We have a broadcaster who wants weather cameras on rooftops and hilltops, aimed from the studio. They need an outdoor pan-tilt head with a weatherproof housing for their own camera, about 80 a year. They run the kit themselves and their own technicians mend it, so a motor or a circuit board has to come out with hand tools while the head stays on its tripod. Nobody should have to lift more than 25 kg at once when setting it up.

It clamps into a standard 150 mm tripod bowl. Some sites are inside cages, so it must turn within a circle 1 m across and stay under 750 mm from its lowest point to its highest, wherever it points. Camera and lens can weigh up to 10 kg. The usual set is 3.3 kg, 80 mm wide and 320 mm long, with the lens axis 47 mm above the base, a 70 mm lens barrel and two 1/4-20 threads 60 mm apart. Pan is 175 degrees each way at 20 degrees a second, tilt 45 each way at 15. Each axis has to push with 36 N m while moving, because of gusts and ice. Presets should come back within 0.1 degree, and the aim must hold with the power off. Anyone working at the tripod needs a way to stop all movement there.

The site gives us 24 V DC and no more than 140 W, RS-422 commands, and wants video on 75 ohm BNC. Weather protection is IP45, from -20 to +40 °C, and the picture has to stay usable in driving rain, frost and strong sun.

## Design

**1. What the axes really carry**

A 10 kg camera weighs 98 N. Even 50 mm off the tilt axis it asks for only 98 × 0.05 = 4.9 N m. The rest of the 36 N m is for wind and ice, so I size the drives for 36 and the bearings for the overhang. With the heavy camera I estimate the housing at 16 kg, or 157 N.

**2. The housing hangs beside the casing**

Stacking the housing above the casing balances it over the tripod. But at 45 degrees its lower corners swing 200 mm below the tilt axis, so the axis must stand that far above the casing roof, and the nose would reach about 970 mm. Hung at the side, the tilt axis passes through the casing, 378 mm above the clamp knob's end. The nose then peaks at about 654 mm and the swept radius is about 422 mm. The price is an overhang of 211 mm from the pan axis, or 157 × 0.211 = 33 N m on the pan bearings.

**3. Two lifts and a blind connection**

Complete, it weighs about 28 kg with the usual camera, which is too much for one lift. I split it at the tilt plate. A bolted flange would leave someone holding the housing while hunting for threads. Instead, two hooks drop over 6 mm pins and the housing swings down. A dowel standing 11 mm proud centres it before the 36-way connector mates inside a face seal. A hand latch holds it, then two M6 screws lock it.

**4. One worm drive, used twice**

An efficient spur or planetary reducer would need less motor, but it back-drives and needs a brake. A single-start worm on an 80-tooth wheel has a 3.6 degree lead, under the 5.3 degree friction angle that 40% efficiency implies, so at rest it should hold unpowered.

- Ratio: a 20:60 belt and 80:1 give 240:1.
- Speed: 800 rpm / 240 = 3.33 rpm = 20 degrees a second.
- Torque: 0.4 N m × 3 × 0.95 × 80 × 0.40 = 36 N m, taking the worm at 40% efficiency.
- Belt pull: 0.4 / 0.0095 = 42 N on a 9 mm belt.
- Wheel tooth force: 36 / 0.050 = 720 N.

The wheel is phosphor bronze with a throated rim. The worm is hardened 42CrMo4. Its bracket pivots on a dowel, and an eccentric pin sets the mesh.

**5. Knowing where it points**

Worm and wheel are each thinned by 0.02 mm, so the slack is 0.04 / 50.1 rad = 0.046 degree. A five-turn potentiometer tells which worm turn the axis is in (4.5 degrees each). A 12-bit encoder on the worm gives the place within it, so no homing run is needed. Limit switches open half a degree past the range. Hard steel dogs stop pan at 176.4 degrees and tilt at 48.4.

**6. Bearings for an offset load**

Pan has a back-to-back 7009 pair with centres 34 mm apart, which see 33 / 0.034 = 970 N each. Tilt has room for a wider base: a clamped 6009 at the left wall and a floating 6007 at the right, 113 mm apart. The overhang puts 157 × 151 / 113 = 210 N on the 6007. Both shafts are stainless with a 25 mm bore for cables.

**7. Cables through two turning joints**

Plain leads would twist through 350 degrees inside a 132 mm pan shaft. A capsule slip ring under the pedestal's web avoids that. Tilt moves only 90 degrees in all, so its leads pass through the hollow shaft, and the video lead takes a slack turn round it.

A switch on the pedestal cuts the motor power of both axes, and the worms hold the aim. It doesn't cut the 12 V rail yet. Supply, driver and control boards stand behind the front cover. A fourth board, in the camera housing, runs wiper, lens and heating.

**8. Keeping the picture clear**

- Sun: a shield stands 8.1 mm off the shell, so air passes between.
- Rain: a 12 mm crank drives a 24 mm rocker, which sweeps 2 × asin(12/24) = 60 degrees. A current limit protects a frozen blade.
- Frost: an 8 W film on the glass and a 20 W heater with a fan.
- Heat balance: the skin is about 0.34 m², roughly 2.7 W/K in still air. Heater, film and an 18 W camera lift the inside by 46 / 2.7 = 17 K.

**9. Making 80 a year**

- Casing and pedestal: sand-cast A356, then milled. Casting gives bearing pads, bulge and walls in one piece, and 80 a year doesn't justify a die. They need draft and machining stock. Both tilt bores are cut in one set-up to keep them in line.
- Shell, tray, shield, covers and brackets: mostly 5052 sheet, laser-cut, then folded or rolled where needed. The shell is welded watertight before coating.
- Shafts, bearing housings, tail support and bowl: turned. Shaft seats are ground.
- Tilt plate, receiver and worm brackets: milled 6061.
- Drive decks, dogs and cams: laser-cut plate, the same deck for both joints.
- Visor: printed in PA12.
- Bought: motors, belts, bearings, seals, sensors, slip ring, connectors, wiper motor and blade, glass, fan and heater.

**10. Assembly and repair**

1. Build each joint with its drive on the bench; set mesh, belt and limit cams there.
2. Fit the board carrier and handle to the casing.
3. Slide in the pan joint through the open rear, then the tilt joint. Draw each home with its collar and add the tail support.
4. Fit pedestal, slip ring, connectors and covers, then the bowl and clamp.
5. Fit the tilt plate, latch and socket. Build the housing, hook it on and lock it.

Both motors lie behind the rear cover. Each comes out rearward on four screws; its two nut bars are then loose and must be caught. The casing's three boards come out through the front opening. A whole pan drive comes out only after the tilt drive, which is a workshop job.

**11. Check against the brief**

- 80 a year: met by the chosen processes.
- 150 mm bowl: met, with a 75 mm sphere radius.
- 1 m circle: met, about 844 mm across at the worst tilt.
- 750 mm height: met, about 654 mm at full tilt.
- 25 kg lift: met by estimate. The head is about 19 kg and the housing 9 kg, or 16 with the heavy camera. To be weighed.
- 10 kg camera: drives and bearings carry it, with 4.9 of 36 N m and 970 N against a static rating of some 20 kN; sag of the cradle is to be tested.
- Usual set: met. Sled and saddle suit its threads, lens height and barrel, and its 320 mm lie in 381.
- Pan 175 and tilt 45 degrees each way: met.
- 20 and 15 degrees a second: met by ratio, at 800 and 600 rpm.
- 36 N m: to be tested. It rests on the 40% worm efficiency and on 0.4 N m at 800 rpm, and has almost no margin: 0.5 N m, which seals and bearings may eat. Their drag and the motor's torque curve have to be worked out first.
- 0.1 degree: missed as long as a stalled drive can turn the bowl in the tripod, for which a stay is needed (see below). The gears take 0.046; the whole chain is to be tested.
- Holding unpowered: to be tested under vibration, since there is no brake.
- Local stop: missed. The model's switch cuts only pan and tilt and leaves wiper, lens drive and fan their power, so it must cut the 12 V rail too, which blanks the picture meanwhile. Its 1 A and up to 4.3 A for the motors make 5.3 A. The present two slip-ring ways bear only 4 A, so three must share the current each way and bear 6 A, as the switch does.
- 140 W: to be tested. Motors 60, heating 29, the 12 V rail 25, and logic and losses 4 make 118 W. But both axes at full speed and load take 34 + 25 = 59 W at the motor shafts alone, so the motors' own losses come on top. For those 140 - 58 - 59 = 23 W is left, which asks 59 / 82 = 72% of the steppers, and that is unlikely. The 20 W heater must therefore be off while both axes drive, which leaves 43 W. So far only its thermostat switches it; the interface board needs a MOSFET for it. The motors may then draw 59 + 43 = 102 W, or 4.3 A, which is too much for their 3 A fuse, so it must become 5 A. That still asks 59 / 102 = 58% of the steppers, which the test has to show.
- RS-422: met, on the inlet's pairs.
- BNC: the socket is 75 ohm, but at the dock the video crosses plain ribbon contacts. Composite video bears that; SDI would need a coaxial contact, so the broadcaster must name its signal.
- IP45: to be tested.
- -20 to +40 °C: to be tested. At -20 the inside settles near -3 in still air, and colder in wind. At +40 the camera alone makes it 40 + 18 / 2.7 = 47 °C, before any sun. What the camera bears has to be asked.
- Rain, frost and sun: to be tested.
- Motor and boards out on the tripod: met for the pan and tilt motors and the casing's three boards. The housing's own board and the wiper motor sit behind camera and nose; their removal is to be tested.

Two weak spots remain. A hand-tightened clamp at 4 kN grips with about 4000 × 0.15 × 0.07 = 42 N m, so a drive stalled at 80 N m can turn the bowl in the tripod. At that stall the wheel teeth see about 1600 / (11 × 1.25 × 0.43) = 270 MPa, while cast phosphor bronze yields near 150. The wheel needs a stronger bronze or wider teeth, and then belongs in the endurance test. As a turned bowl shifts every preset, a stay must tie the base to the tripod without play and bear those 80 N m; a current cap would have to fit between 36 and 42 N m, closer than I know the friction of worm and bowl. What the stay can grip on the broadcaster's tripod, and how it follows the base when the bowl is levelled, has to be worked out. The model below doesn't have it yet, and that holds up its release. Whether an axis starts against 36 N m has to be tested.

design.py (build123d, millimetres) builds the pieces and their assembly, and ends with product, the parts list, where each made piece names the folder of its shop programs. Its other words: bodies: what moves as one, the first standing still; joins: how the copies of a body hold; joints: a tree, each at 0 in the pose drawn; stops: copies that meet at the end of a range; loops: pins that close a linkage; couples: gears, screws, belts and cables; followers: pushed along until they touch; springs: their two ends; cables: drawn only; order: each copy with the way it comes from, and how far; show: about six seconds of the product at work; stands: false if it is held, hung or bolted down; mounted: what a wall, door or bench holds; bends: pressed aside as the other moves; yearly: how many are made in a year; spec: the ratings, loads, sizes and flows of such a product; drives: what moves each axis; tools: tool points with their payload. Part 1 of 4:

FILE: design.py
"""Outdoor broadcast pan-tilt head, with its camera housing docked on the tilt plate. The front is at -x."""
import math
from functools import cache

from build123d import *


# ---- Stock, threads and fits
T15, T19, T23, T30, T34, T48, T63, T79, T95, T127 = 1.52, 1.9, 2.28, 3.04, 3.42, 4.76, 6.35, 7.94, 9.53, 12.7  # sheet and plate
PITCH = {2: 0.4, 3: 0.5, 4: 0.7, 5: 0.8, 6: 1, 8: 1.25, 12: 1.75, 16: 2}
CLEAR = {2: 2.4, 3: 3.4, 4: 4.5, 5: 5.5, 6: 6.6, 8: 9}
CAP_HEAD = {2: 3.8, 3: 5.5, 4: 7, 5: 8.5, 6: 10, 8: 13}
HEX_KEY = {2: 1.5, 3: 2.5, 4: 3, 5: 4, 6: 5, 8: 6}
CLINCH = {3: (4.2, 6.3, 1.5), 4: (5.4, 7.9, 2), 5: (6.4, 8.7, 2)}  # self-clinching nuts: shank, body, height
POST_D = {3: 4.2, 4: 7.1}  # self-clinching standoffs
SUNK_M5 = 5.5  # counterbores
GASKET_T, GASKET_GAP, SLEEVE = 3, 2, (4.3, 6)  # closed-cell gaskets, free and squeezed; a sleeve round each screw sets the gap
LEAD_IN, PLAY, PRESS, TIGHT = 0.5, 0.06, 0.03, 0.01  # PRESS: pins in reamed holes; TIGHT: ground seats under a bearing
DRAFT = math.tan(math.radians(1))
EDGE_BREAK = 0.3  # brushed onto the cut edges of the three long sheets; smaller pieces are tumbled

# ---- Tripod mount and pedestal; levels count from the body's underside
BODY_Z = 243
KNOB_D, KNOB_HUB, KNOB_H, KNOB_LOBE = 63, 26, 36, 15
KNOB_M, KNOB_THREAD, KNOB_MOUTH, BUSH_IN, BUSH_FLANGE, BUSH_TOP = 16, 25, 4, 20, 3, 14  # a flanged bush in the knob runs on the stud
THRUST, CIRCLIP = (17, 30, 4), (16.2, 21, 1)  # needle bearing AXK 1730 between its washers; DIN 471, which keeps the cup on the bush
CUP_D, CUP_H, CUP_WALL, CUP_SEAT, CUP_FLOOR = 76, 17, 5, BUSH_FLANGE + THRUST[2], 11
STUD_M, STUD_IN, STUD_COLLAR, STUD_L, STUD_FREE = 12, 18, (20, 5), 72, -30
BOWL_R, BOWL_DROP, BOWL_LIP, BOWL_H = 75, 12, 71, 43  # 150 mm tripod bowl; its centre lies BOWL_DROP above its top
BOWL_HOLLOW, BOWL_SPIGOT = (76, 14), (40, 3)
FLUTES, FLUTE_W, FLUTE_R, FLUTE_FLOORS, BOWL_BOLT_R = 8, 28, 60, (7, 15), 57
FLANGE_R, FLANGE_FLAT, FLANGE_T, ADAPTER_T, ADAPTER_EDGE = 95, 71, 13, T127, 2
BASE_BOLTS = [(x, y) for x in (-63, 63) for y in (-46, 46)]
PED_TOP, PED_FOOT, PED_R, PED_FLAT, PED_WALL, PED_BLEND = -4, -112, 82, 51, 5, 12
HOLLOW_GROW = -PED_WALL - 1
PED_NOTCH = (128, -9)  # room for the pan collar and its screws
PED_WEB, PED_SEAT, PED_BORE = (-48, -58), (82, 1.5), 23
DRAIN_D, DRAIN_Z, DRAIN_DEEP, DRAIN_ANGLES = 6, -46.5, 12, (75, 105)  # let the rain out from under the pan seal
# Cables in the pan shaft: diameter, and place at its top and on the slip ring's rotor
PAN_WAYS = {"supply": (4.5, (-3, -5), (-2, -2)), "stop": (3, (3, 6), (2, 2.5)), "line": (3.5, (2, -9), (2.5, -2)), "video": (3, (-4, 4), (-2, 2.5))}
SLIP_BODY, SLIP_FLANGE, SLIP_ROTOR, SLIP_SCREW_R = (22, 33), (44.5, 2.4), (12, 9), 17.5  # capsule slip ring under the web
SLIP_Z = PED_WEB[1] + PED_SEAT[1]
PANEL_X, PANEL_Z, PANEL, PANEL_WINDOW = 50.5, -76, (86, 42), (64, 29)  # connector plate on the rear flat
PANEL_SCREWS = [(y, z) for y in (-37.5, 37.5) for z in (-13, 13)]
INLET, VIDEO, STOP_SWITCH = (-17, 20), (7, 9.5), (23, 6)  # place across the plate, thread
ADAPTER_Z = PED_FOOT - ADAPTER_T

# ---- Casing
BODY_FRONT, BODY_REAR, BODY_LEFT, BODY_RIGHT, BODY_H = -93, 132, -78, 109, 252  # left side and underside as at SEAT_EDGE
SEAT_EDGE, NOSE_R, EDGE_R = -62, 12, 6
WALL, FLAT_WALL, FRONT_WALL, CORE_R = 5.5, 6.5, 5.5, 4
RIM_T, REAR_THREAD, REAR_OPENING = 10.5, 8.5, (-70, 99, 10, 242)
BULGE_R, BULGE_H = 87, 70
TILT_H = 135
SEAT_D, SEAT_SUNK, SEAT_T, PAD_D, PAD_T, BARREL_D = 124, 1.5, 8, 130, 9.5, 88  # machined seats of both joints
COVER, COVER_R, COVER_SWEEP, COVER_RIM = (-46, 92, 26, 232), 24, 60, 13
COVER_GASKET_T, COVER_GAP = 8, 5
COVER_SCREWS = [(-34.5, 220.5), (23, 225.5), (80.5, 220.5), (85.5, 129), (80.5, 37.5), (23, 32.5), (-24, 48), (-39.5, 129)]
CARRIER_SCREWS = [(y, z) for y in (-58, 88) for z in (17, 234)]
REAR_COVER = (-80.5, BODY_RIGHT, -1.5, BODY_H)
REAR_SCREWS = [(y, z) for y in (-75.5, 104.5) for z in (14, 88, 163, 237)] + [(14.5, 4), (14.5, 247.5)]
VENT_M, BODY_VENT, DOOR_VENT = 8, (70, 45), (-45, -35)  # membrane vents M8 x 1
HANDLE_D, HANDLE_SPAN, HANDLE_RISE, HANDLE_Y, HANDLE_THREAD = 19, 118, 42.5, -58, 13
HANDLE_FEET = [(k * HANDLE_SPAN / 2, HANDLE_Y) for k in (-1, 1)]
HANDLE_BEND = 28  # the tightest that the bar bears
TAIL_D, TAIL_FLANGE, TAIL_RECESS, TAIL_SCREW_R, TAIL_END, TAIL_PAD, TAIL_FLOOR = 76, (102, 6), 104, 44.5, 44, 96, 5  # right-hand tilt support
TAIL_SUNK, TAIL_PILOT, TAIL_CUP_D, FLOAT = TAIL_FLANGE[1], 16, 70, 0.03  # the bearing's outer ring slides in its seat
TILT_Z = BODY_Z + TILT_H

# ---- Joint module, the same for pan and tilt; levels count inward from the casing's seat
COLLAR_D, COLLAR_T, COLLAR_SCREW_R = 122, T63, 55
HOUSING_TOP, HOUSING_THREAD, BEARING, TAIL_BEARING, WORM_BEARING = 26, 9, (45, 75, 16), (35, 62, 14), (10, 26, 8)
PAN_LOW, TILT_LOW = -24, 10  # underside of the outermost bearing
SEAL, SEAL_ROOM, SHOULDER_D = (55, 72, 8), 15, 68
# Laminated shims, as bought and as peeled for pieces of nominal size
SEAT_SHIM_NEW, SEAT_SHIM = 1, 0.5  # under the outer rings; peeled until the deck nips them by 0.02, which leaves 0.5 to 0.8
WHEEL_SHIM_NEW, WHEEL_SHIM = 1.6, 0.8  # under the inner spacer; peeled until the wheel's throat is level with the worm within 0.03, which leaves 0.2 to 1.4
HEAD_D, HEAD_T, HEAD_SCREW_R, HEAD_PILOT, SHAFT_BORE, SHAFT_MOUTH = 78, 10, 33.5, 2, 25, (40, 12, 25)
SHAFT_TOP, THREAD_FROM, THREAD_PITCH = 82.5, 69, 1.5
TAIL_NECK, TAIL_SEAT, TAIL_TIP, LOOM_HOLE = 42.5, 124, 139, (20, 103)
LOOM_SLEEVE = (16, 11, 23)  # its bore, and its ends from the axis
KEY, KEY_DEEP, KEYWAY, KEY_TOP = (8, 7, 25), 4, (29, 65), 25.8  # one key for dog and wheel
SPACER_D, SPACER_T, DOG_D, DOG_TOOTH, TOOTH_W = 53, 7.2, 64, (46.8, 50.5), 3  # a tooth's flanks run from radius to radius
DOG_ANGLES = (180,), (-52, 52)  # the teeth meet the stop block at 176.4 degrees of pan and 48.4 of tilt
STOP_TOOTH, STOP_BLOCK, STOP_SCREWS = (47.5, 51.3), (54, 67, 14), [(60.5, -7.5), (60.5, 7.5)]
MODULE, WHEEL_TEETH, PINION_TEETH, WORM_D = 1.25, 80, 17, 20
BACKLASH, PINION_BACKLASH, WHEEL_PLAY = 0.02, 0.25, 0.02  # worm and wheel are each thinned by BACKLASH: 0.046 degrees of the axis in all
WHEEL_FACE, WHEEL_RIM, WHEEL_HUB_D, HUB_TOP = 11, 52.3, 62, 61.1
PINION_FACE, PINION_HUB = 3, (14, 8)  # it runs in the middle of the wheel's throat
CAM_R, CAM_CREST, CAM_TIP, CAM_RAMP = 33, 44.2, 1.2, 55  # a finger with a ramp ahead and a sheer back, which stays clear of the roller at the other end of pan
CAM_SLEEVE, CAM_PLAY, CAM_SCREW = 10, 0.2, 6  # the cams turn on a sleeve, which the lock nut clamps, and a set screw locks each
# Each cam is set on the bench, so that its switch opens CAM_TRIP degrees past the range; the finger's back then stands CAM_SET past the switch's middle.
# The switches open with the roller's top 14.5 +-0.8 from their holes, and the crest presses it to 13.4
CAM_TRIP, CAM_SET = 0.5, 4.9
LOCK_NUT = (65, 10)  # KM9
DECK_R, DECK_TOP_V, DECK_WING, DECK_SCREW_R, DECK_ANGLES = 62, 88, 103, 55.5, (30, 150, 210, 330)
DECK_DOWEL, DOWEL_ANGLES, DOWEL_DEEP, SLIP = (5, 12), (15, 195), 6.5, 0.02  # SLIP: pins that slide in reamed holes
DOWEL_FLOAT = 0.4  # the first dowel stands in a round hole of the deck, the second in a slot that points at it and leaves this much each way
WORM_RISE, WORM_L, WORM_NECK, WORM_END, PULLEY_BORE = 18, 30, 14, 65, 8
BRACKET_L, CHEEK_T, BRACKET_SIDE, BRACKET_BACK, BRACKET_BASE, BRACKET_WEB, BRACKET_FOOT, BRACKET_SETBACK = 80, 10, 16, 27, 5, 12, 14, 8
BRACKET_SCREWS, MESH_HOLE, CAP_SCREW, CAP_BORE, CAP_T, CAP_THREAD = [(u, 18) for u in (-18, 0, 18)], 6, 12.3, 21, T48, 6.5
PIVOT_AT, ECCENTRIC_AT, PIVOT = (32, 21), (-32, 21), (6, 20)  # the bracket swings into mesh about a dowel, and an eccentric pin sets and holds it
ECCENTRIC, THROW, DRIVER_SLOT = (8, 17), 0.3, (1.6, 2)
ENCODER_T, ENCODER_BOSS, ENCODER_MAGNET, MAGNET_THREAD = 4, (22, 6), (8, 4, 6), 7.5  # on the worm's free end; the magnet's diameter, height and stud
SHIM = (10.04, 16, 0.5)  # DIN 988, on the worm's shoulders; chosen at assembly to preload its two bearings, which stand face to face
WORM_JOURNAL = (BRACKET_L / 2 - WORM_BEARING[2] - SHIM[2], BRACKET_L / 2)
MOTOR_S, MOTOR_L, MOTOR_HOLES, MOTOR_PILOT, MOTOR_SHAFT = 56.4, 56, 47.14, (38.1, 1.6), 21  # NEMA 23
MOTOR_U, MOTOR_W, MOTOR_FOOT, FOOT_SCREWS = 75, 68, 26, [(91, -17), (91, 17)]
MOUNT_W, BELT_TAKE_UP, NUT_BAR = 66, 3, (10, 57)  # the motor slides on its bracket to tension the belt
BELT_U, BELT_W, BELT_PITCH, BELT_SPAN, PULLEY_TEETH = 60, 9, 3, 63.1, (20, 60)  # endless belt of 252
PULLEY_HUB, PULLEY_FACE, PULLEY_FLANGE = 7, 10, 1
POST_H, POST_R, POST_ANGLES, POT_ANGLE, SWITCH_ANGLE, SWITCH_R = 25, 58, (173, 224), 197, 157, 57
POT_BUSH, POT_SHAFT = 9.5, 6.35
SWITCH_T, SWITCH_HOLES, SWITCH_HINGE, SWITCH_ROLLER, SWITCH_SWING = 6.4, 9.5, (-8.6, 7.6), (6.3, 14.4, 2.4), 15
LEAD_D, LEAD_REACH, LEAD_CLIPS = 4, 9, [(-25, 83), (25, 83)]  # two clips under the pan deck keep the motor's lead away from the belt
KEEL_FLAT = 53.5  # on the deck and the tilt housing, which pass over the pan shaft as they go in
PAN_RANGE, TILT_RANGE = 175, 45
LEAD_ANGLE = math.degrees(math.asin(MODULE / WORM_D))
FACE_MODULE = MODULE / math.cos(math.radians(LEAD_ANGLE))
WORM_LEAD = math.pi * FACE_MODULE
WORM_FLAT, FLAT_DEEP = 17, 0.5  # for the pulley's set screw
WORM_ROOT_W = WORM_LEAD / 2 - 2.5 * MODULE * math.tan(math.radians(20)) + BACKLASH
WORM_V = FACE_MODULE * WHEEL_TEETH / 2 + WORM_D / 2
HOB_R = WORM_D / 2 + 1.25 * MODULE
POT_R = FACE_MODULE * (WHEEL_TEETH + PINION_TEETH) / 2
BEARING_GAP = TILT_LOW - PAN_LOW - BEARING[2]
DECK_TOP = HOUSING_TOP + T63
WORM_W = DECK_TOP + WORM_RISE
PINION_LEVEL = WORM_W - PINION_FACE / 2 - PINION_HUB[1]
DOG_LEVEL = HOUSING_TOP + WHEEL_SHIM + SPACER_T
SENSOR_LEVEL = DECK_TOP + POST_H
MOTOR_V = WORM_V - math.sqrt(BELT_SPAN**2 - (MOTOR_W - WORM_W) ** 2)

# ---- Boards
BOARD, BOARD_T, BOARD_CORNER, BOARD_INSET = (54, 84), 1.6, 2, 4
BOARD_Y, BOARD_LEVELS, BOARD_POST = 30, (72, 128, 184), 6  # each comes out through the front opening
CARRIER_X, CARRIER_WEB, CARRIER_FEET = -71, (-18, 74, 33, 218), (-66, 96, 11, 240)
CLIP_D, CLIP_T, CLIP_REACH, CLIP_Y, CLIP_LEVELS = 10, 1.2, 13, 61, (97, 152, 124)  # cable clips on the carrier's back, with their nuts clear of the plugs' pins; the last holds the video coupler
COUPLER_L, COUPLER_Y = 30, 56
VIDEO_TURN = [(45, 45, 77), (90, 44, 68), (135, 43, 59), (180, 42, 49)]  # a slack turn of the video lead round the tilt shaft: angle from the front, radius and y
DRIVER_AT, CONVERTER_AT, GAP_PAD = (12.5, 5), (-2, -19), (40, 20)  # the motor drivers and the 12 V converter on their boards; a pad behind each leads the heat into the carrier
PLUG_INSET = 10  # the mouths stand back from the boards' +y edges, so that a finger works each plug through the front opening
EDGE_PLUGS = {"inlet": -14.5, "stop": -3, "dock supply": 10.5, "pan motor": -DRIVER_AT[0], "tilt motor": DRIVER_AT[0],
              "line": -19, "dock line": -9.6, "pan sensors": 1.8, "tilt sensors": 17.2}
LINK_PLUG = (21.5, -14)  # ribbon links from board to board
INTERFACE_PLUGS = {"dock": (0, -35), "wiper": (-21, -20), "lens": (-21, 0), "fan": (-21, 20), "heater": (21, -23), "window": (21, -13), "camera": (0, 35)}
BOARD_HOLES = [(x * (BOARD[0] / 2 - BOARD_INSET), y * (BOARD[1] / 2 - BOARD_INSET)) for x in (-1, 1) for y in (-1, 1)]

# ---- Tilt plate and receiver; heights count from the tilt axis
PLATE_W, PLATE_T, PLATE_FOOT, PLATE_SHOULDER, PLATE_CORNER, PLATE_BORE = 105, 12, -107, 43, 9, 54
TONGUE_W, TONGUE_TOP, BEVEL_FROM, BEVEL = 80, 66, 47, 20
HANG_H, HANG_PIN, HANG_DEEP = 49, (6, 26), 14
LIP_ROOM = (35, 5)  # foot and depth of the reliefs behind the shoulders, for the hooks' lips
RING, RING_T, GROOVE, GROOVE_DEEP = (81, 98), 4, (81.6, 98.4), 1.5  # the ring is stretched over the groove's inner wall, bonded to its floor, and squeezed to 2.5
SOCKET_H, SOCKET_SCREWS = -14, 59.7  # 57-series ribbon connector, 36 ways
DOWEL_H, LOCK_SCREWS = -59, [(-33.5, -92), (33.5, -92)]
DOWEL, DOWEL_NOSE, DOWEL_SHANK, DOWEL_HOLE = (10, 11), (6, 4), (8, 12), 10.5  # the dowel seats on its shoulder; it has centred the housing before the plug meets the socket
LATCH_SLOT, LATCH_PINS, LATCH_PIN, LATCH_LOCK_X, LATCH_SWING = (8.6, -74.5), (-85, -99), (6, 30), 12, 55
LATCH_LOCK_SEAT = (7, 0.5)  # spot faces round the set screws of the two pins
LATCH_PIN_SEAT = (7, 5)  # a spot face squares the mouth of the lower pin's hole, which lies in the cut corner
LATCH_R, LATCH_NOSE, CATCH, CATCH_H, CATCH_DEEP = 23.1, 37, (16, 6.6), -70.7, 4  # the hook's arc runs round the pivot, so a pull can't open it
LATCH_BOSS, DETENT_ROOT, PLUNGER, PLUNGER_BALL, PLUNGER_OUT = 7, 5.15, (6, 9), 4, 1.2  # a ball plunger in the slot's roof holds the latch shut or open
PLUNGER_H = LATCH_PINS[0] + LATCH_BOSS + 0.2
RECEIVER_T, RECEIVER_TOP, RECEIVER_POCKET, RECEIVER_RELIEF, RECEIVER_NOTCH = 14, 60, (80, 10), (100, 1), (12, -77)
HOOK_W, HOOK_FOOT, HOOK_GAP, PLUG_SLOT = 12.3, 45.5, HANG_PIN[0] + 0.4, (46, 14)
HOOK_REACH, HOOK_THROAT = 17, 46.5  # below its throat the outer jaw flares at 45 degrees, to find the pin
HOOK_LIP = HOOK_THROAT - HOOK_REACH + (PLATE_T + HOOK_GAP) / 2
RECEIVER_SCREWS = [(x, z) for x in (-46, 46) for z in (-31, 31)]
PLATE_BACK = BODY_LEFT + TILT_LOW - SEAL_ROOM - 1 - HEAD_T + HEAD_PILOT
PLATE_FACE = PLATE_BACK - PLATE_T

# ---- Camera housing; its origin lies on the tilt axis, in its middle plane
SHELL_W, SHELL_TOP, SHELL_KNEE, SHELL_FLOOR, FLOOR_W, SHELL_R = 186, 116, -47, -81, 144, 27
SHELL_FRONT, SHELL_REAR, FRAME_W = -185, 192, 14
END_SCREWS = [(y, z) for y in (-84, 84) for z in (-38, 18, 76)] + [(-40, 107), (40, 107)]
DOOR_SCREWS = END_SCREWS + [(-40, -72), (40, -72)]  # the thin door has two more, along its foot; frames and gaskets are alike at both ends
WALL_T, WINDOW, GLASS_LAP, GLASS_T = T95, (-65, 65, -65, 43), 5, 4
BEZEL_T, BEZEL_W, BEZEL_TOP, BEZEL_SILL, BEZEL_FOOT = T79, 172, 49, -72, -79
BEZEL_SUNK, BEZEL_SCREWS = 4.4, [(y, z) for y in (-77, 77) for z in (-52, 36)]
SHIELD_POST, SHIELD_NOSE, SHIELD_TAIL, SHIELD_NOTCH = 10, -262, 213, (114, 66)
SHIELD_SIDE = [(SHIELD_NOSE, 140), (SHIELD_NOSE, 80, 60), (-236, -28, 16), (-160, -28, 60), (-75, 26, 70), (SHIELD_TAIL, 26, 45), (SHIELD_TAIL, 140)]
TOP_POSTS = [(x, y) for x in (-165, 178) for y in (-60, 60)]
SIDE_POSTS = [(-171, -16), (177, 41)]
VISOR_SCREWS = [(x, y) for x in (-245, -208) for y in (-60, 60)]
VISOR_FACE, VISOR_WALL, VISOR_SLOT = [(-260, 130), (-260, 80), (-254, 50)], 3, (-249, 10, 70)
NOSE_COVER, NOSE_STRIP, NOSE_SLOT = (-252, -195, 52), (-228, 66), 9  # front, rear and half width; the wider strip, whose slots lie under the first two screws
HATCH = (-238, -204, -44, 44)  # under that cover, over the wiper's linkage
TRIM_LAP, TRIM_T, TRIM_END = 5.5, 1.2, -176
LOOM_PORT = (70, 26)
CRADLE, CRADLE_T, CRADLE_TOP, CRADLE_KNEE, CRADLE_FLOOR, CRADLE_TOES = (-95, 170), T34, 52, -43, -76.5, (70, -60)
SLED, SLED_W, SLED_SHIFTS = (-115, 172), 112, (-7, 0, 7)  # three sets of threads, to balance the camera
SLED_SCREWS, SLED_SPACER, BONDED_SEAL = [(x, y) for x in (70, 150) for y in (-48, 48)], (7, 6), (5.7, 9, 1)  # driven from under the tray
LENS_H, LENS_D, LENS_BARREL, LENS_FRONT, CAMERA, CAMERA_SCREWS = -21, 86, 70, -184, (5, 135, 80, 30), (35, 95)
HEAD_SLOT = (100, 14)  # in the cradle, for the heads of the camera's screws
SUPPORT_X, SUPPORT, SUPPORT_SCREW, SUPPORT_THREAD = -100, (16, 64, 24), 25, 13
FAN_SCREWS, FAN_X, FAN_AT, FAN_S, FAN_HOLES = [(147, 12), (147, -31)], 132, (-66, -9.5), 40, 32
INTERFACE_AT, INTERFACE_POST, THERMOSTAT_AT, THERMOSTAT_HOLES, THERMOSTAT_FOOT = (116, 6), 8, (-76, -17), 24, 1
FAN_T, HEATER_T = 10, 15  # the fan blows forward through the heater, along the camera's side to the window
HOUSE_Y = PLATE_FACE - RECEIVER_T - SHELL_W / 2
SHIELD_GAP = SHIELD_POST - T19
SHIELD_TOP, SHIELD_HALF = SHELL_TOP + SHIELD_GAP + T15, SHELL_W / 2 + SHIELD_GAP + T15
WALL_BACK = SHELL_FRONT - GASKET_GAP
WALL_FACE = WALL_BACK - WALL_T
SLED_TOP = CRADLE_FLOOR + CRADLE_T + T48

# ---- Wiper: a crank and rocker under the visor
WIPER_AT, WIPER_D, CRANK_R, LEVER_R, LINK_L, LINK_PIN = (33, 66), 8, 12, 24, 63, 4
WIPER_LEAN = 7  # parked, the arm leans outward; from there its 60 degrees clear the whole opening of the lens's hood
LEVER_FROM, LEVER_T, LEVER_HUB, WIPER_BUSH = 2.1, T95, 18, (12, 16, 12)
GEARMOTOR_D, GEARMOTOR_L, GEARMOTOR_OFF, GEARMOTOR_RING, GEARMOTOR_SHAFT, GEARMOTOR_BOSS = 37, 70.3, 7, 31, 6, 12
GEARMOTOR_SUNK = 0.5  # its screws' heads lie this far under the wall's face, and so they enter it by 3
O_RING, O_GROOVE, BLADE_SQUEEZE = (5.5, 1.5), (-4.5, -2.5), 0.8
WIPER_REACH, WIPER_FLAT, LEVER_FLAT, BLADE, BLADE_PIN = 39, (21, 2.5), (3, 11, 3.5), (44, 128), (12, 86)
WIPER_HEAD_T, WIPER_HEAD_W = T127, 12  # a block on the shaft's flat sets the arm off, beside the lens's view
ARM_HINGE, ARM_KNEE, ARM_LIFT, BLADE_ROCK = 45, (47, -64), 8, 15  # the arm is hinged on the head, and the blade rocks on the arm
ARM_W, ARM_T, ARM_EYE = 5, T34, 4.5  # spring strip: a frozen blade stalls the motor at its current limit with 400 MPa in the arm, a third of its yield
ARM_SHOULDER = 4  # of the screws at both pivots; it leaves 0.3 to 0.8 of end play over the strip's tolerance
HINGE_D, HINGE_THREAD, HINGE_HEAD = 8, (6, 11), (12, 6)  # the hinge's greased shoulder screw carries the arm's whole moment when the blade is frozen on
HEAD_PITCH = 11  # of the two screws that hold the head on the shaft
SPRING_PINS, SPRING_PIN_L, ARM_SPRING = [(34, 0), (31, -74)], 8, (0.8, 6)  # the spring behind the hinge presses the blade on with 1.5 N
MOTOR_SEAL_T, PARK_SENSOR, PARK_OUT, PARK_R, PARK_LEAD = 2, (8, 30), 1.5, 22, 8  # the lever covers the sensor over the last 4 degrees of its swing
CRANK_AT = (WIPER_AT[0] - LINK_L, WIPER_AT[1] + math.sqrt(LEVER_R**2 - CRANK_R**2))
LEVER_ANGLE = math.degrees(math.asin(CRANK_R / LEVER_R))
PARK_AT = (WIPER_AT[0] - PARK_R * math.sin(math.radians(LEVER_ANGLE + PARK_LEAD)), WIPER_AT[1] + PARK_R * math.cos(math.radians(LEVER_ANGLE + PARK_LEAD)))

UP, DOWN = (Align.CENTER, Align.CENTER, Align.MIN), (Align.CENTER, Align.CENTER, Align.MAX)
SUB = Mode.SUBTRACT


# ---- Sketches and features
def polar(r, angle):
    return r * math.cos(math.radians(angle)), r * math.sin(math.radians(angle))


def circle_of(r, count, start=0):
    return [polar(r, start + 360 * k / count) for k in range(count)]


def outline(*corners):
    """A polygon of (x, y) or (x, y, radius) corners."""
    with BuildSketch() as shape:
        Polygon(*[c[:2] for c in corners], align=None)
        for x, y, *radius in corners:
            if radius and radius[0]:
                fillet(shape.vertices().sort_by_distance((x, y, 0))[0], radius[0])
    return shape.sketch


def panel(span, radius, inset=0):
    a0, a1, b0, b1 = span
    return outline((a0 + inset, b0 + inset, radius), (a1 - inset, b0 + inset, radius), (a1 - inset, b1 - inset, radius), (a0 + inset, b1 - inset, radius))


def folded(path, thick, radius):
    """The section of a folded sheet: the path is one face, and the metal lies to its left."""
    points = [Vector(*p) for p in path]
    ways = [(b - a).normalized() for a, b in zip(points, points[1:])]
    near, far = [], []
    for p, a, b in zip(points, ways[:1] + ways, ways + ways[-1:]):
        turn = a.cross(b).Z
        q = p + Vector(-a.Y - b.Y, a.X + b.X) * (thick / (1 + a.dot(b)))
        near.append((p.X, p.Y, 0 if abs(turn) < 1e-6 else radius + thick * (turn > 0)))
        far.append((q.X, q.Y, 0 if abs(turn) < 1e-6 else radius + thick * (turn < 0)))
    return outline(*near, *far[::-1])


def prism(sketch, plane, start, end, mode=Mode.ADD):
    """Extrudes a sketch between two levels of a plane."""
    with BuildSketch() as laid:
        add(sketch)
    extrude(plane.offset(start).from_local_coords(laid.sketch), amount=end - start, dir=plane.z_dir, mode=mode)


def turned(profile, mode=Mode.ADD):
    """Revolves a profile of (radius, z) about Z."""
    revolve(Plane.XZ.from_local_coords(outline(*profile)), Axis.Z, mode=mode)


def on(plane, level, spots, flip=False):
    """Places on a face, their z pointing out of it."""
    return [plane.location * Location((a, b, level), (180 * flip, 0, 0)) for a, b in spots]


def drill(places, d, depth, point=False):
    with Locations(*places):
        Cylinder(d / 2, depth, align=DOWN, mode=SUB)
        if point:
            with Locations((0, 0, -depth)):
                Cone(0, d / 2, 0.3 * d, align=DOWN, mode=SUB)


def tap(places, m, depth):
    """A blind thread, drilled three pitches deeper."""
    drill(places, m, depth)
    drill(places, round(m - PITCH[m], 1), depth + 3 * PITCH[m], point=True)


def countersink(places, m, depth, sunk=0.0):
    drill(places, CLEAR[m], depth)
    with Locations(*places):
        Cone(0, 1.15 * m + sunk, 1.15 * m + sunk, align=DOWN, mode=SUB)


def counterbore(places, m, sunk, depth):
    drill(places, CLEAR[m], depth)
    drill(places, CAP_HEAD[m] + 1, sunk)


def tube(bore, outside, z0, z1, edge=0.0):
    """The profile of a ring, with its four edges broken."""
    a, b = bore / 2, outside / 2
    if not edge:
        return [(a, z0), (b, z0), (b, z1), (a, z1)]
    return [(a, z0 + edge), (a + edge, z0), (b - edge, z0), (b, z0 + edge), (b, z1 - edge), (b - edge, z1), (a + edge, z1), (a, z1 - edge)]


def cut_sheet(sketch, thick, *holes):
    """A flat piece on z = 0; holes are (diameter, places)."""
    with BuildPart() as sheet:
        prism(sketch, Plane.XY, 0, thick)
        for d, spots in holes:
            drill(on(Plane.XY, thick, spots), d, thick)
    return sheet.part


def brushed(blank, thick):
    """A bent sheet, with the edges of its outline broken on both sides."""
    with BuildPart() as sheet:
        add(blank)
        skins = sheet.faces().filter_by(lambda face: face.area > thick * face.outer_wire().length / 2)
        rims = [edge for face in skins for edge in face.outer_wire().edges()]
        chamfer([edge for edge in rims if rims.count(edge) == 1], EDGE_BREAK)
    return sheet.part


def frame_of(outer, inner):
    with BuildSketch() as ring:
        add(outer)
        add(inner, mode=SUB)
    return ring.sketch


def make_turned(profile):
    with BuildPart() as piece:
        turned(profile)
    return piece.part


# ---- Tripod mount
def bowl_girth(z):
    return math.sqrt(BOWL_R**2 - (BOWL_DROP - z) ** 2)


def flute_outline(angle):
    with BuildSketch() as flute:
        with Locations(Location(polar(FLUTE_R + FLUTE_W / 2, angle), angle)):
            SlotOverall(2 * FLUTE_W, FLUTE_W)
    return flute.sketch


def make_bowl():
    hollow_d, hollow = BOWL_HOLLOW
    with BuildPart() as bowl:
        with Locations((0, 0, BOWL_DROP)):
            Sphere(BOWL_R)
        Cylinder(BOWL_LIP, BOWL_H, align=DOWN, mode=Mode.INTERSECT)
        Cylinder(BOWL_SPIGOT[0] / 2 - PLAY, BOWL_SPIGOT[1] - LEAD_IN, align=UP)
        drill(on(Plane.XY, -BOWL_H, [(0, 0)], True), hollow_d, hollow)
        drill(on(Plane.XY, BOWL_SPIGOT[1], [(0, 0)]), STUD_M, BOWL_H)
        for k in range(FLUTES):
            prism(flute_outline(360 * k / FLUTES), Plane.XY, -BOWL_H, -FLUTE_FLOORS[k % 2], SUB)
        drill(on(Plane.XY, 0, circle_of(BOWL_BOLT_R, 4)), CLEAR[6], FLUTE_FLOORS[0])
    return bowl.part


def stud_profile():
    r, (collar, thick) = STUD_M / 2, STUD_COLLAR
    return [(0, STUD_IN), (r - 1.2, STUD_IN), (r, STUD_IN - 1.2), (r, 4), (r - 1.3, 4), (r - 1.3, 0), (collar / 2, 0), (collar / 2, -thick),
            (r, -thick), (r, 1.2 - STUD_L), (r - 1.2, -STUD_L), (0, -STUD_L)]


def cup_profile():
    r, bore, seat = CUP_D / 2, THRUST[0] / 2 + 0.05, THRUST[1] / 2 + 0.3
    return [(bore, CUP_SEAT), (seat, CUP_SEAT), (seat, LEAD_IN), (seat + LEAD_IN, 0), (r - 3, 0), (r, 3), (r, CUP_H - 1), (r - 1, CUP_H), (r - CUP_WALL, CUP_H),
            (r - CUP_WALL, CUP_FLOOR), (bore, CUP_FLOOR)]


CIRCLIP_GROOVE = (CUP_FLOOR + 0.2, CUP_FLOOR + CIRCLIP[2] + 0.3)


def knob_bush_profile():
    """z = 0 lies on the knob's hub."""
    bore, male, neck, flange = STUD_M / 2, KNOB_M / 2, THRUST[0] / 2 - 0.02, THRUST[1] / 2
    return [(bore, -BUSH_IN), (male - 1, -BUSH_IN), (male, 1 - BUSH_IN), (male, 0), (flange, 0), (flange, BUSH_FLANGE), (neck, BUSH_FLANGE), (neck, BUSH_TOP - LEAD_IN),
            (neck - LEAD_IN, BUSH_TOP), (bore + 0.5, BUSH_TOP), (bore + 0.5, BUSH_FLANGE), (bore, BUSH_FLANGE)]


def make_knob_bush():
    with BuildPart() as bush:
        turned(knob_bush_profile())
        turned(tube(CIRCLIP[0], THRUST[1], *CIRCLIP_GROOVE), SUB)
    return bush.part


def flange_outline(grow=0.0):
    with BuildSketch() as flange:
        Circle(FLANGE_R + grow)
        with Locations((-FLANGE_FLAT - grow, 0)):
            Rectangle(FLANGE_R, 3 * FLANGE_R, align=(Align.MAX, Align.CENTER), mode=SUB)
        fillet(flange.vertices(), 4 + grow)
    return flange.sketch


def make_adapter_plate():
    with BuildPart() as plate:
        prism(flange_outline(), Plane.XY, 0, ADAPTER_T)
        chamfer(plate.edges().group_by(Axis.Z)[0], ADAPTER_EDGE)
        drill(on(Plane.XY, 0, [(0, 0)], True), *BOWL_SPIGOT)
        drill(on(Plane.XY, ADAPTER_T, BASE_BOLTS), 8, ADAPTER_T)
        drill(on(Plane.XY, ADAPTER_T, circle_of(BOWL_BOLT_R, 4)), 6, ADAPTER_T)
    return plate.part


def column_section(z, grow, corner):
    """The pedestal's section: a round between two flats."""
    with BuildSketch() as section:
        Circle(PED_R + grow)
        Rectangle(2 * (PED_FLAT + grow), 3 * PED_R, mode=Mode.INTERSECT)
        fillet(section.vertices(), corner)
    return Plane.XY.offset(z).from_local_coords(section.sketch)


def pedestal_hollow(stock=0.0):
    """The room under the web, which a core leaves."""
    taper = lambda z: (PED_TOP - z) * DRAFT
    with BuildPart() as hollow:
        loft([column_section(z, HOLLOW_GROW + taper(z), 6 + taper(z)) for z in (PED_FOOT - stock, PED_WEB[1])], ruled=True)
        fillet(hollow.edges().group_by(Axis.Z)[-1], 3)
    return hollow.part


def pedestal_blank(stock=0.0):
    """The pedestal as it is cast, with stock on its ends."""
    top, foot, shoulder = PED_TOP + stock, PED_FOOT - stock, PED_FOOT + FLANGE_T
    taper = lambda z: (PED_TOP - z) * DRAFT
    with BuildPart() as blank:
        loft([Plane.XY.offset(z).from_local_coords(flange_outline((PED_FOOT - z) * DRAFT * 1.5)) for z in (foot, shoulder)], ruled=True)
        loft([column_section(z, taper(z), PED_BLEND + taper(z)) for z in (shoulder, top)], ruled=True)
        loft([column_section(z, -PED_WALL - taper(z), 8 - taper(z)) for z in (PED_WEB[0], top)], ruled=True, mode=SUB)
        flange, web = blank.faces().filter_by(Plane.XY).sort_by(Axis.Z)[1:-1]
        fillet([*flange.inner_wires()[0].edges(), *web.edges()], 3)
        add(pedestal_hollow(stock), mode=SUB)
    return blank.part


def panel_outline(size, radius):
    return panel((-size[0] / 2, size[0] / 2, -size[1] / 2, size[1] / 2), radius)


def drain_places():
    return [Rot(0, 0, angle) * Pos(0, 0, DRAIN_Z) * Plane.YZ.offset(PED_R + 1).location for angle in DRAIN_ANGLES]


def make_pedestal():
    rear = Plane.YZ.shift_origin((0, 0, PANEL_Z))
    with BuildPart() as pedestal:
        add(pedestal_blank())
        drill(on(Plane.XY, PED_TOP, [(0, 0)]), PED_NOTCH[0], PED_TOP - PED_NOTCH[1])
        drill(on(Plane.XY, PED_WEB[0], [(0, 0)]), HEAD_D + PLAY, HEAD_PILOT)
        drill(on(Plane.XY, PED_WEB[0], [(0, 0)]), PED_BORE, 20)
        drill(on(Plane.XY, PED_WEB[1], [(0, 0)], True), *PED_SEAT)
        drill(on(Plane.XY, PED_WEB[0], circle_of(HEAD_SCREW_R, 6)), CLEAR[5], 20)
        drill(on(Plane.XY, PED_WEB[0], circle_of(SLIP_SCREW_R, 3, 90)), 3, 20)
        drill(on(Plane.XY, PED_FOOT + FLANGE_T, BASE_BOLTS), CLEAR[8], FLANGE_T)
        prism(panel_outline((PANEL[0] + 2, PANEL[1] + 2), 7), rear, PANEL_X, PANEL_X + 4, SUB)
        prism(panel_outline(PANEL_WINDOW, 7), rear, PED_FLAT - 10, PANEL_X, SUB)
        drill(on(rear, PANEL_X, PANEL_SCREWS), 3, 9)
        drill(drain_places(), DRAIN_D, DRAIN_DEEP, point=True)
    return pedestal.part


def make_connector_plate():
    return cut_sheet(panel_outline(PANEL, 6), T23, (CLEAR[3], PANEL_SCREWS), *[(d + 0.3, [(y, 0)]) for y, d in (INLET, VIDEO, STOP_SWITCH)])


def make_connector_gasket():
    return cut_sheet(frame_of(panel_outline(PANEL, 6), panel_outline(PANEL_WINDOW, 7)), GASKET_T, (SLEEVE[1], PANEL_SCREWS))


# ---- Casing and covers
def cover_outline(inset=0):
    y0, y1, z0, z1 = COVER
    r = COVER_R - inset
    return outline((y0 + inset, z0 + inset, COVER_SWEEP - inset), (y1 - inset, z0 + inset, r), (y1 - inset, z1 - inset, r), (y0 + inset, z1 - inset, r))


def casing_section(x):
    """The left side and the underside have the pattern's draft; the top and the right side are cored square, as datum faces."""
    draft = (x - SEAT_EDGE) * DRAFT
    return Plane.YZ.offset(x).from_local_coords(panel((BODY_LEFT - draft, BODY_RIGHT, -draft, BODY_H), 0))


def casing_skin(stock=0.0):
    with BuildPart() as box:
        loft([casing_section(BODY_FRONT), casing_section(BODY_REAR + stock)], ruled=True)
        fillet(box.edges().filter_by(Axis.Z).group_by(Axis.X)[0], NOSE_R)
        rims = box.faces().sort_by(Axis.Z)
        fillet([e for face in (rims[0], rims[-1]) for e in face.edges() if e.center().X < BODY_REAR - 1], EDGE_R)
    with BuildPart() as bulge:
        Cylinder(BULGE_R, BULGE_H + 10, align=UP)
        with Locations((0, -BULGE_R, 0)):
            Box(2 * BULGE_R, BULGE_R / 2, BULGE_H, align=UP, mode=Mode.INTERSECT)
        fillet(bulge.edges().filter_by(GeomType.CIRCLE), 4)
    with BuildPart() as skin:
        add(box.part)
        add(bulge.part)
    return skin.part


def casing_room():
    """What the core leaves free, less the pads of the three bores."""
    with BuildPart() as room:
        prism(panel((BODY_LEFT + WALL, BODY_RIGHT - FLAT_WALL, WALL, BODY_H - FLAT_WALL), 0), Plane.YZ, BODY_FRONT + FRONT_WALL, BODY_REAR - RIM_T)
        fillet(room.edges().filter_by(Axis.Z).group_by(Axis.X)[0], NOSE_R - WALL)
        fillet([e for e in room.edges() if abs(e.center().Z - BODY_H / 2) > 1 and e.center().X < BODY_REAR - RIM_T - 1], CORE_R)
        fillet(room.faces().sort_by(Axis.X)[-1].edges(), 2.2)
        with Locations((0, 0, PAD_T)):
            Cylinder(BULGE_R - WALL - 1, BULGE_H - WALL - PAD_T - 1, align=UP)
        Cylinder(PAD_D / 2, PAD_T, align=UP, mode=SUB)
        drill(on(Plane.XZ, -BODY_LEFT, [(0, TILT_H)]), PAD_D, PAD_T)
        drill(on(Plane.XZ, -TAIL_PAD, [(0, TILT_H)]), TAIL_RECESS + 10, BODY_RIGHT - TAIL_PAD)
    return room.part


def make_casing():
    seats = [Plane.XY, Plane((0, BODY_LEFT, TILT_H), x_dir=(1, 0, 0), z_dir=(0, 1, 0))]
    right = Plane((0, BODY_RIGHT, TILT_H), x_dir=(1, 0, 0), z_dir=(0, 1, 0))
    with BuildPart() as casing:
        add(casing_skin())
        add(casing_room(), mode=SUB)
        prism(cover_outline(COVER_RIM), Plane.YZ, BODY_FRONT, BODY_FRONT + FRONT_WALL, SUB)
        prism(panel(REAR_OPENING, 8), Plane.YZ, BODY_REAR - RIM_T, BODY_REAR, SUB)
        for seat in seats:
            drill(on(seat, SEAT_SUNK, [(0, 0)]), SEAT_D, SEAT_SUNK + 4)
            drill(on(seat, SEAT_T, [(0, 0)], True), SEAT_D, PAD_T - SEAT_T)
            drill(on(seat, SEAT_T, [(0, 0)]), BARREL_D, SEAT_T)
            drill(on(seat, SEAT_T, circle_of(COLLAR_SCREW_R, 6)), CLEAR[4], SEAT_T)
        drill(on(right, 0, [(0, 0)]), TAIL_RECESS, TAIL_SUNK)
        drill(on(right, 0, [(0, 0)]), TAIL_D, BODY_RIGHT - TAIL_PAD)
        drill(on(right, 0, circle_of(TAIL_SCREW_R, 4, 45)), 4, BODY_RIGHT - TAIL_PAD)
        drill(on(Plane.XY, BODY_H, HANDLE_FEET), CLEAR[8], FLAT_WALL)
        drill(on(Plane.YZ, BODY_FRONT, COVER_SCREWS, True), 4, FRONT_WALL)
        drill(on(Plane.YZ, BODY_FRONT, CARRIER_SCREWS, True), CLEAR[4], FRONT_WALL)
        tap(on(Plane.YZ, BODY_REAR, REAR_SCREWS), 4, REAR_THREAD)
    return casing.part


def make_front_cover():
    return cut_sheet(cover_outline(), T23, (CLEAR[4], COVER_SCREWS))


def make_front_gasket():
    return cut_sheet(frame_of(cover_outline(-1), cover_outline(COVER_RIM)), COVER_GASKET_T, (SLEEVE[1], COVER_SCREWS))


def make_rear_cover():
    return cut_sheet(panel(REAR_COVER, 6), T30, (CLEAR[4], REAR_SCREWS), (VENT_M, [BODY_VENT]))


def make_rear_gasket():
    return cut_sheet(frame_of(panel(REAR_COVER, 6), panel(REAR_OPENING, 8)), GASKET_T, (SLEEVE[1], REAR_SCREWS))


def make_handle():
    half = HANDLE_SPAN / 2
    with BuildPart() as handle:
        with BuildLine(Plane.XZ):
            FilletPolyline((-half, 0), (-half, HANDLE_RISE), (half, HANDLE_RISE), (half, 0), radius=HANDLE_BEND)
        with BuildSketch():
            with Locations((-half, 0)):
                Circle(HANDLE_D / 2)
        sweep()
        tap(on(Plane.XY, 0, [(-half, 0), (half, 0)], True), 8, HANDLE_THREAD)
    return handle.part


def tail_profile():
    r, cup, (flange, thick), seat, length = TAIL_D / 2 - PLAY / 2, TAIL_CUP_D / 2, TAIL_FLANGE, (TAIL_BEARING[1] + FLOAT) / 2, BODY_RIGHT - TAIL_END
    return [(0, 0), (flange / 2 - LEAD_IN, 0), (flange / 2, LEAD_IN), (flange / 2, thick), (r, thick), (r, TAIL_PILOT), (cup, TAIL_PILOT + 8), (cup, length - 1), (cup - 1, length),
            (seat + 1, length), (seat, length - 1), (seat, length - 19), (seat - 1, length - 19), (seat - 1, TAIL_FLOOR), (0, TAIL_FLOOR)]


def make_tail_support():
    with BuildPart() as support:
        turned(tail_profile())
        countersink(on(Plane.XY, 0, circle_of(TAIL_SCREW_R, 4, 45), True), 4, TAIL_FLANGE[1])
        drill(on(Plane.XY, 0, circle_of(TAIL_SCREW_R, 2), True), 4, TAIL_FLANGE[1])  # threads for two jacking screws
    return support.part


def board_spots():
    return [(BOARD_Y + y, z + x) for z in BOARD_LEVELS for x, y in BOARD_HOLES]


def clip_spots():
    return [(CLIP_Y, z + CLIP_REACH) for z in CLIP_LEVELS]


def make_board_carrier():
    (y0, y1, z0, z1), (f0, f1, low, high), wall = CARRIER_WEB, CARRIER_FEET, BODY_FRONT + FRONT_WALL + T15
    side = [(f1, low, 6), (f1, z0 - 7, 3), (y1, z0 - 7, 2), (y1, z1 + 7, 2), (f1, z1 + 7, 3), (f1, high, 6)]
    other = [(f0, high, 6), (f0, z1 + 7, 3), (y0, z1 + 7, 2), (y0, z0 - 7, 2), (f0, z0 - 7, 3), (f0, low, 6)]
    with BuildPart() as carrier:
        prism(folded([(wall, low), (wall, z0), (CARRIER_X, z0), (CARRIER_X, z1), (wall, z1), (wall, high)], T15, T15), Plane.XZ, -f1, -f0)
        prism(outline(*side, *other), Plane.YZ, BODY_FRONT, 0, Mode.INTERSECT)
        drill(on(Plane.YZ, wall, CARRIER_SCREWS), CLINCH[4][0], T15)
        drill(on(Plane.YZ, CARRIER_X, board_spots()), POST_D[3], T15)
        drill(on(Plane.YZ, CARRIER_X, clip_spots()), CLINCH[4][0], T15)
    return carrier.part


def make_board():
    return cut_sheet(panel_outline(BOARD, BOARD_CORNER), BOARD_T, (3.2, BOARD_HOLES))


# ---- Joint module
def housing_profile(low):
    end, barrel, rim = low - SEAL_ROOM, BARREL_D / 2 - PLAY / 2, COLLAR_D / 2
    seat, seal, shoulder = BEARING[1] / 2, SEAL[1] / 2, SHOULDER_D / 2
    return [(seal, end + 1), (seal + 0.4, end), (barrel - 1, end), (barrel, end + 1), (barrel, SEAT_T), (rim - LEAD_IN, SEAT_T), (rim, SEAT_T + LEAD_IN),
            (rim, HOUSING_TOP - LEAD_IN), (rim - LEAD_IN, HOUSING_TOP), (seat + LEAD_IN, HOUSING_TOP), (seat, HOUSING_TOP - LEAD_IN), (seat, low - SEAT_SHIM),
            (shoulder, low - SEAT_SHIM), (shoulder, end + SEAL[2] + 0.5), (seal, end + SEAL[2] + 0.5)]


def deck_dowels(side=1):
    return [polar(DECK_SCREW_R, side * a) for a in DOWEL_ANGLES]

def make_bearing_housing(low, side):
    with BuildPart() as housing:
        turned(housing_profile(low))
        if low > 0:
            prism(panel((-COLLAR_D, COLLAR_D, KEEL_FLAT, COLLAR_D), 0), Plane.XY, SEAT_T, HOUSING_TOP, SUB)
        tap(on(Plane.XY, SEAT_T, circle_of(COLLAR_SCREW_R, 6), True), 4, HOUSING_THREAD)
        tap(on(Plane.XY, HOUSING_TOP, [polar(DECK_SCREW_R, a) for a in DECK_ANGLES]), 4, HOUSING_THREAD)
        drill(on(Plane.XY, HOUSING_TOP, deck_dowels(side)), DECK_DOWEL[0] - PRESS, DOWEL_DEEP + 1, point=True)
    return housing.part


def make_collar():
    with BuildSketch() as disc:
        Circle(COLLAR_D / 2)
    return cut_sheet(disc.sketch, COLLAR_T, (BARREL_D + 0.5, [(0, 0)]), (CLEAR[4], circle_of(COLLAR_SCREW_R, 6)))


def shaft_profile(low, tail, stock=0.0):
    """Stock is left on the seats and the seal's land for grinding."""
    head, r, land, bore = low - SEAL_ROOM - 1, BEARING[0] / 2, SEAL[0] / 2, SHAFT_BORE / 2
    end, (mouth, straight, cone), seat = head - HEAD_T, SHAFT_MOUTH, (TAIL_BEARING[0] + TIGHT) / 2
    step = [(r + stock, THREAD_FROM - 4), (r, THREAD_FROM - 3)] if stock else []
    foot = [(bore, end + cone), (mouth / 2, end + straight), (mouth / 2, end), (HEAD_D / 2 - LEAD_IN, end), (HEAD_D / 2, end + LEAD_IN), (HEAD_D / 2, head),
            (land + stock, head), (land + stock, low - 3 - 3 * stock), (land - 1, low), (r + stock, low), *step, (r, SHAFT_TOP - 1)]
    if not tail:
        return foot + [(r - 1, SHAFT_TOP), (bore + 1.5, SHAFT_TOP), (bore, SHAFT_TOP - 1.5)]
    return foot + [(TAIL_NECK / 2, SHAFT_TOP), (TAIL_NECK / 2, TAIL_SEAT), (seat + stock, TAIL_SEAT), (seat + stock, TAIL_TIP - 1 - stock), (seat - 1, TAIL_TIP),
                   (bore + 1.5, TAIL_TIP), (bore, TAIL_TIP - 1.5)]


def keyway_outline():
    with BuildSketch() as keyway:
        with Locations((0, sum(KEYWAY) / 2)):
            SlotOverall(KEYWAY[1] - KEYWAY[0], KEY[0], rotation=90)
    return keyway.sketch


def make_joint_shaft(low, tail):
    """The key lies at -x, and on the tilt shaft the loom's opening too."""
    with BuildPart() as shaft:
        turned(shaft_profile(low, tail))
        drill(on(Plane.XY, low - SEAL_ROOM - 1, circle_of(HEAD_SCREW_R, 6)), 5, HEAD_T)
        prism(keyway_outline(), Plane.YZ, -BEARING[0], KEY_DEEP - BEARING[0] / 2, SUB)
        if tail:
            drill(on(Plane.YZ, 0, [(0, LOOM_HOLE[1])]), LOOM_HOLE[0], BEARING[0])
    return shaft.part


def outer_spacer_profile(stock=0.0):
    """It is ground to length together with the bearing sleeve, so that the matched pair keeps its own light preload."""
    return tube(SHOULDER_D, BEARING[1] - 0.2, -stock, BEARING_GAP + stock, 0.3 + stock)


def inner_spacer_profile(length, stock=0.0):
    return tube(BEARING[0] + 0.1, SPACER_D, -stock, length + stock, 0.3 + stock)


def mirrored(*half):
    """An outline that is the same on both sides of x."""
    return outline(*half, *[(x, -y, *rest) for x, y, *rest in half[::-1]])


def make_stop_block():
    (tip, root), (front, back, half), flank = STOP_TOOTH, STOP_BLOCK, TOOTH_W / 2
    return cut_sheet(mirrored((tip, flank, 0.5), (root, flank, 1), (front, flank + front - root, 1), (front, half, 2), (back, half, 2)), T63, (CLEAR[5], STOP_SCREWS))


def keyed_bore():
    """The keyway lies at -x."""
    with BuildSketch() as bore:
        Circle(BEARING[0] / 2 + 0.15)
        Rectangle(KEY_TOP + 0.2, KEY[0] + 0.2, align=(Align.MAX, Align.CENTER))
    return bore.sketch


def make_stop_dog(angles):
    (root, tip), flank = DOG_TOOTH, TOOTH_W / 2
    with BuildSketch() as dog:
        Circle(DOG_D / 2)
        for angle in angles:
            add(mirrored((DOG_D / 2 - 4, 12), (root, flank, 2), (tip, flank, 0.5)), rotation=angle)
        add(keyed_bore(), mode=SUB)
    return cut_sheet(dog.sketch, T48)


def tooth_ring(teeth, backlash, z, turn, shift=0.0):
    """A gear's section at one level, with a tooth at +x before it is turned; shift moves the cutting rack outward."""
    pitch, angle = FACE_MODULE * teeth / 2, math.radians(20)
    base, root, tip = pitch * math.cos(angle), pitch - 1.25 * MODULE + shift, pitch + MODULE + shift
    involute = lambda a: math.tan(a) - a
    half = lambda r: math.degrees((math.pi * FACE_MODULE / 2 + 2 * shift * math.tan(angle) - backlash) / (2 * pitch) + involute(angle) - involute(math.acos(min(base / r, 1))))
    start, edges = max(base, root), []
    for k in range(teeth):
        mid = turn + 360 * k / teeth
        at = lambda r, side, mid=mid: (*polar(r, mid + side * half(r)), z)
        flank = (start, (start + tip) / 2, tip)
        edges += [Edge.make_three_point_arc(*[at(r, -1) for r in flank]), Edge.make_line(at(tip, -1), at(tip, 1)), Edge.make_three_point_arc(*[at(r, 1) for r in flank[::-1]])]
        floor = [at(start, 1), at(root, 1), at(root, -1, mid + 360 / teeth), at(start, -1, mid + 360 / teeth)]
        floor = floor if start > root else floor[1:3]
        edges += [Edge.make_line(a, b) for a, b in zip(floor, floor[1:])]
    return Wire(edges)


def helix_turn(teeth, rise):
    return math.degrees(rise * math.tan(math.radians(LEAD_ANGLE)) / (FACE_MODULE * teeth / 2))


def throat(z):
    """How far the wheel's teeth rise round the worm, at z from their middle."""
    return HOB_R - math.sqrt(HOB_R**2 - z**2)


def wheel_profile(rim):
    """The wheel's blank; z = 0 is the middle of its teeth."""
    low, high, hub, bore, face = DOG_LEVEL + T48 - WORM_W, HUB_TOP - WORM_W, WHEEL_HUB_D / 2, (BEARING[0] + WHEEL_PLAY) / 2, WHEEL_FACE / 2
    return [(bore, low + LEAD_IN), (bore + LEAD_IN, low), (hub, low), (hub, -face), (rim, -face), (rim, face), (hub, face), (hub, high), (bore + LEAD_IN, high), (bore, high - LEAD_IN)]


def make_worm_wheel():
    """Throated, so that each tooth bears on the worm along a line. A tooth gap faces +y and -y; the keyway lies at -x."""
    levels = [k * WHEEL_FACE / 4 for k in range(-2, 3)]
    with BuildPart() as wheel:
        add(Solid.make_loft([tooth_ring(WHEEL_TEETH, BACKLASH, z, 180 / WHEEL_TEETH + helix_turn(WHEEL_TEETH, z), throat(z)) for z in levels]))
        Cylinder(WHEEL_RIM, 2 * WHEEL_FACE, mode=Mode.INTERSECT)
        Cylinder(WHEEL_HUB_D / 2, WHEEL_FACE, mode=SUB)
        turned(wheel_profile(WHEEL_HUB_D / 2 + 2))
        Box(KEY_TOP, KEY[0], 4 * WHEEL_FACE, align=(Align.MAX, Align.CENTER, Align.CENTER), mode=SUB)
    return wheel.part


def pinion_profile(rim):
    (hub, length), bore = PINION_HUB, POT_SHAFT / 2 + 0.01
    return [(bore, 0), (hub / 2, 0), (hub / 2, length), (rim, length), (rim, length + PINION_FACE), (bore, length + PINION_FACE)]


def make_sensor_pinion():
    hub, length = PINION_HUB
    with BuildPart() as pinion:
        add(Solid.make_loft([tooth_ring(PINION_TEETH, PINION_BACKLASH, length + z, helix_turn(PINION_TEETH, PINION_FACE / 2 - z)) for z in (0, PINION_FACE)], ruled=True))
        Cylinder(hub / 2, length, align=UP)
        Cylinder(POT_SHAFT / 2 + 0.01, length + PINION_FACE, align=UP, mode=SUB)
        drill(on(Plane.YZ, hub / 2, [(0, length / 2)]), 3, hub / 2)
    return pinion.part


def cam_angle(side, end):
    """Where the finger for one end of a joint's range stands; side is 1 for pan and -1 for tilt."""
    return side * SWITCH_ANGLE + end * ((PAN_RANGE if side > 0 else TILT_RANGE) + CAM_TRIP - CAM_SET)


def cam_blank():
    """The finger's back lies on +x, and its ramp faces +y."""
    foot = CAM_R - 4
    with BuildSketch() as cam:
        Circle(CAM_R)
        add(outline((foot, 0), (CAM_CREST, 0, 0.5), (CAM_CREST, CAM_TIP, 0.5), (foot, CAM_TIP + (CAM_CREST - foot) / math.tan(math.radians(CAM_RAMP)))))
        fillet(cam.vertices().filter_by(lambda v: abs(math.hypot(v.X, v.Y) - CAM_R) < 0.01 and v.X > 0), 2.5)
    return cut_sheet(cam.sketch, T48, (SPACER_D + CAM_PLAY, [(0, 0)]))


def cam_screw_place(radius=CAM_R):
    return on(Plane.YZ, -radius, [(0, T48 / 2)], True)[0]


def make_limit_cam():
    with BuildPart() as cam:
        add(cam_blank())
        drill([cam_screw_place()], 3, CAM_R)
    return cam.part


def worm_profile(stock=0.0):
    """z runs along the worm from its middle; stock is left on the journals for grinding."""
    (shoulder, end), tip, neck = WORM_JOURNAL, WORM_D / 2 + MODULE, WORM_NECK / 2
    seat, nose, half = (WORM_BEARING[0] + TIGHT) / 2 + stock, PULLEY_BORE / 2 - 0.01, WORM_L / 2
    return [(0, -end), (seat - stock - LEAD_IN, -end), (seat, LEAD_IN + stock - end), (seat, -shoulder), (neck, -shoulder), (neck, -half - 2), (tip, 2 - half), (tip, half - 2),
            (neck, half + 2), (neck, shoulder), (seat, shoulder), (seat, end - stock), (nose, end + 1), (nose, WORM_END - LEAD_IN), (nose - LEAD_IN, WORM_END), (0, WORM_END)]


def make_worm():
    """One right-hand start; at z = 0 its groove lies at +x and its tooth at -x."""
    root, over = WORM_D / 2 - 1.25 * MODULE, WORM_D / 2 + MODULE + 0.3
    mouth = WORM_ROOT_W / 2 + (over - root) * math.tan(math.radians(20))
    section = Plane.XZ.from_local_coords(outline((root, -WORM_ROOT_W / 2), (over, -mouth), (over, mouth), (root, WORM_ROOT_W / 2)))
    groove = Solid.sweep(section.face(), Wire(Edge.make_helix(WORM_LEAD, WORM_LEAD, WORM_D / 2)), is_frenet=True)
    with BuildPart() as worm:
        turned(worm_profile())
        for k in range(-5, 5):
            with Locations((0, 0, k * WORM_LEAD)):
                add(groove, mode=SUB)
        with Locations((PULLEY_BORE / 2 - FLAT_DEEP, 0, WORM_END)):
            Box(2, PULLEY_BORE, WORM_FLAT, align=(Align.MIN, Align.CENTER, Align.MAX), mode=SUB)
        tap(on(Plane.XY, -WORM_JOURNAL[1], [(0, 0)], True), 4, MAGNET_THREAD)
    return worm.part


def cap_spots(rise=0):
    return [(a * CAP_SCREW, rise + b * CAP_SCREW) for a in (-1, 1) for b in (-1, 1)]


def cheek_outline(side):
    return panel((*sorted((side * BRACKET_L / 2, side * (BRACKET_L / 2 - CHEEK_T))), -BRACKET_SIDE, BRACKET_SIDE), 0)


def eccentric_slot():
    with BuildSketch() as slot:
        with Locations(ECCENTRIC_AT):
            SlotCenterToCenter(4 * THROW, ECCENTRIC[0] + SLIP)
    return slot.sketch


def bracket_gap(back):
    return panel((CHEEK_T - BRACKET_L / 2, BRACKET_L / 2 - CHEEK_T, -BRACKET_SIDE - 6, back), 4.2)


def make_worm_bracket():
    """The origin lies under the worm's middle; the wheel is at -y."""
    half, top = BRACKET_L / 2, WORM_RISE + BRACKET_SIDE
    with BuildPart() as bracket:
        prism(panel((-half, half, -BRACKET_SIDE, BRACKET_BACK), 0), Plane.XY, 0, BRACKET_FOOT)
        for side in (-1, 1):
            prism(cheek_outline(side), Plane.XY, BRACKET_FOOT, top)
        prism(bracket_gap(BRACKET_WEB), Plane.XY, BRACKET_BASE, BRACKET_FOOT, SUB)
        prism(bracket_gap(-BRACKET_SETBACK), Plane.XY, 0, BRACKET_BASE, SUB)
        drill(on(Plane.YZ, half, [(0, WORM_RISE)]), WORM_BEARING[1], BRACKET_L)
        for side in (-1, 1):
            tap(on(Plane.YZ, side * half, cap_spots(WORM_RISE), side < 0), 3, CAP_THREAD)
        drill(on(Plane.XY, BRACKET_FOOT, BRACKET_SCREWS), MESH_HOLE, BRACKET_FOOT)
        drill(on(Plane.XY, BRACKET_FOOT, [PIVOT_AT]), PIVOT[0] - PRESS, BRACKET_FOOT)
        prism(eccentric_slot(), Plane.XY, 0, BRACKET_FOOT, SUB)
    return bracket.part
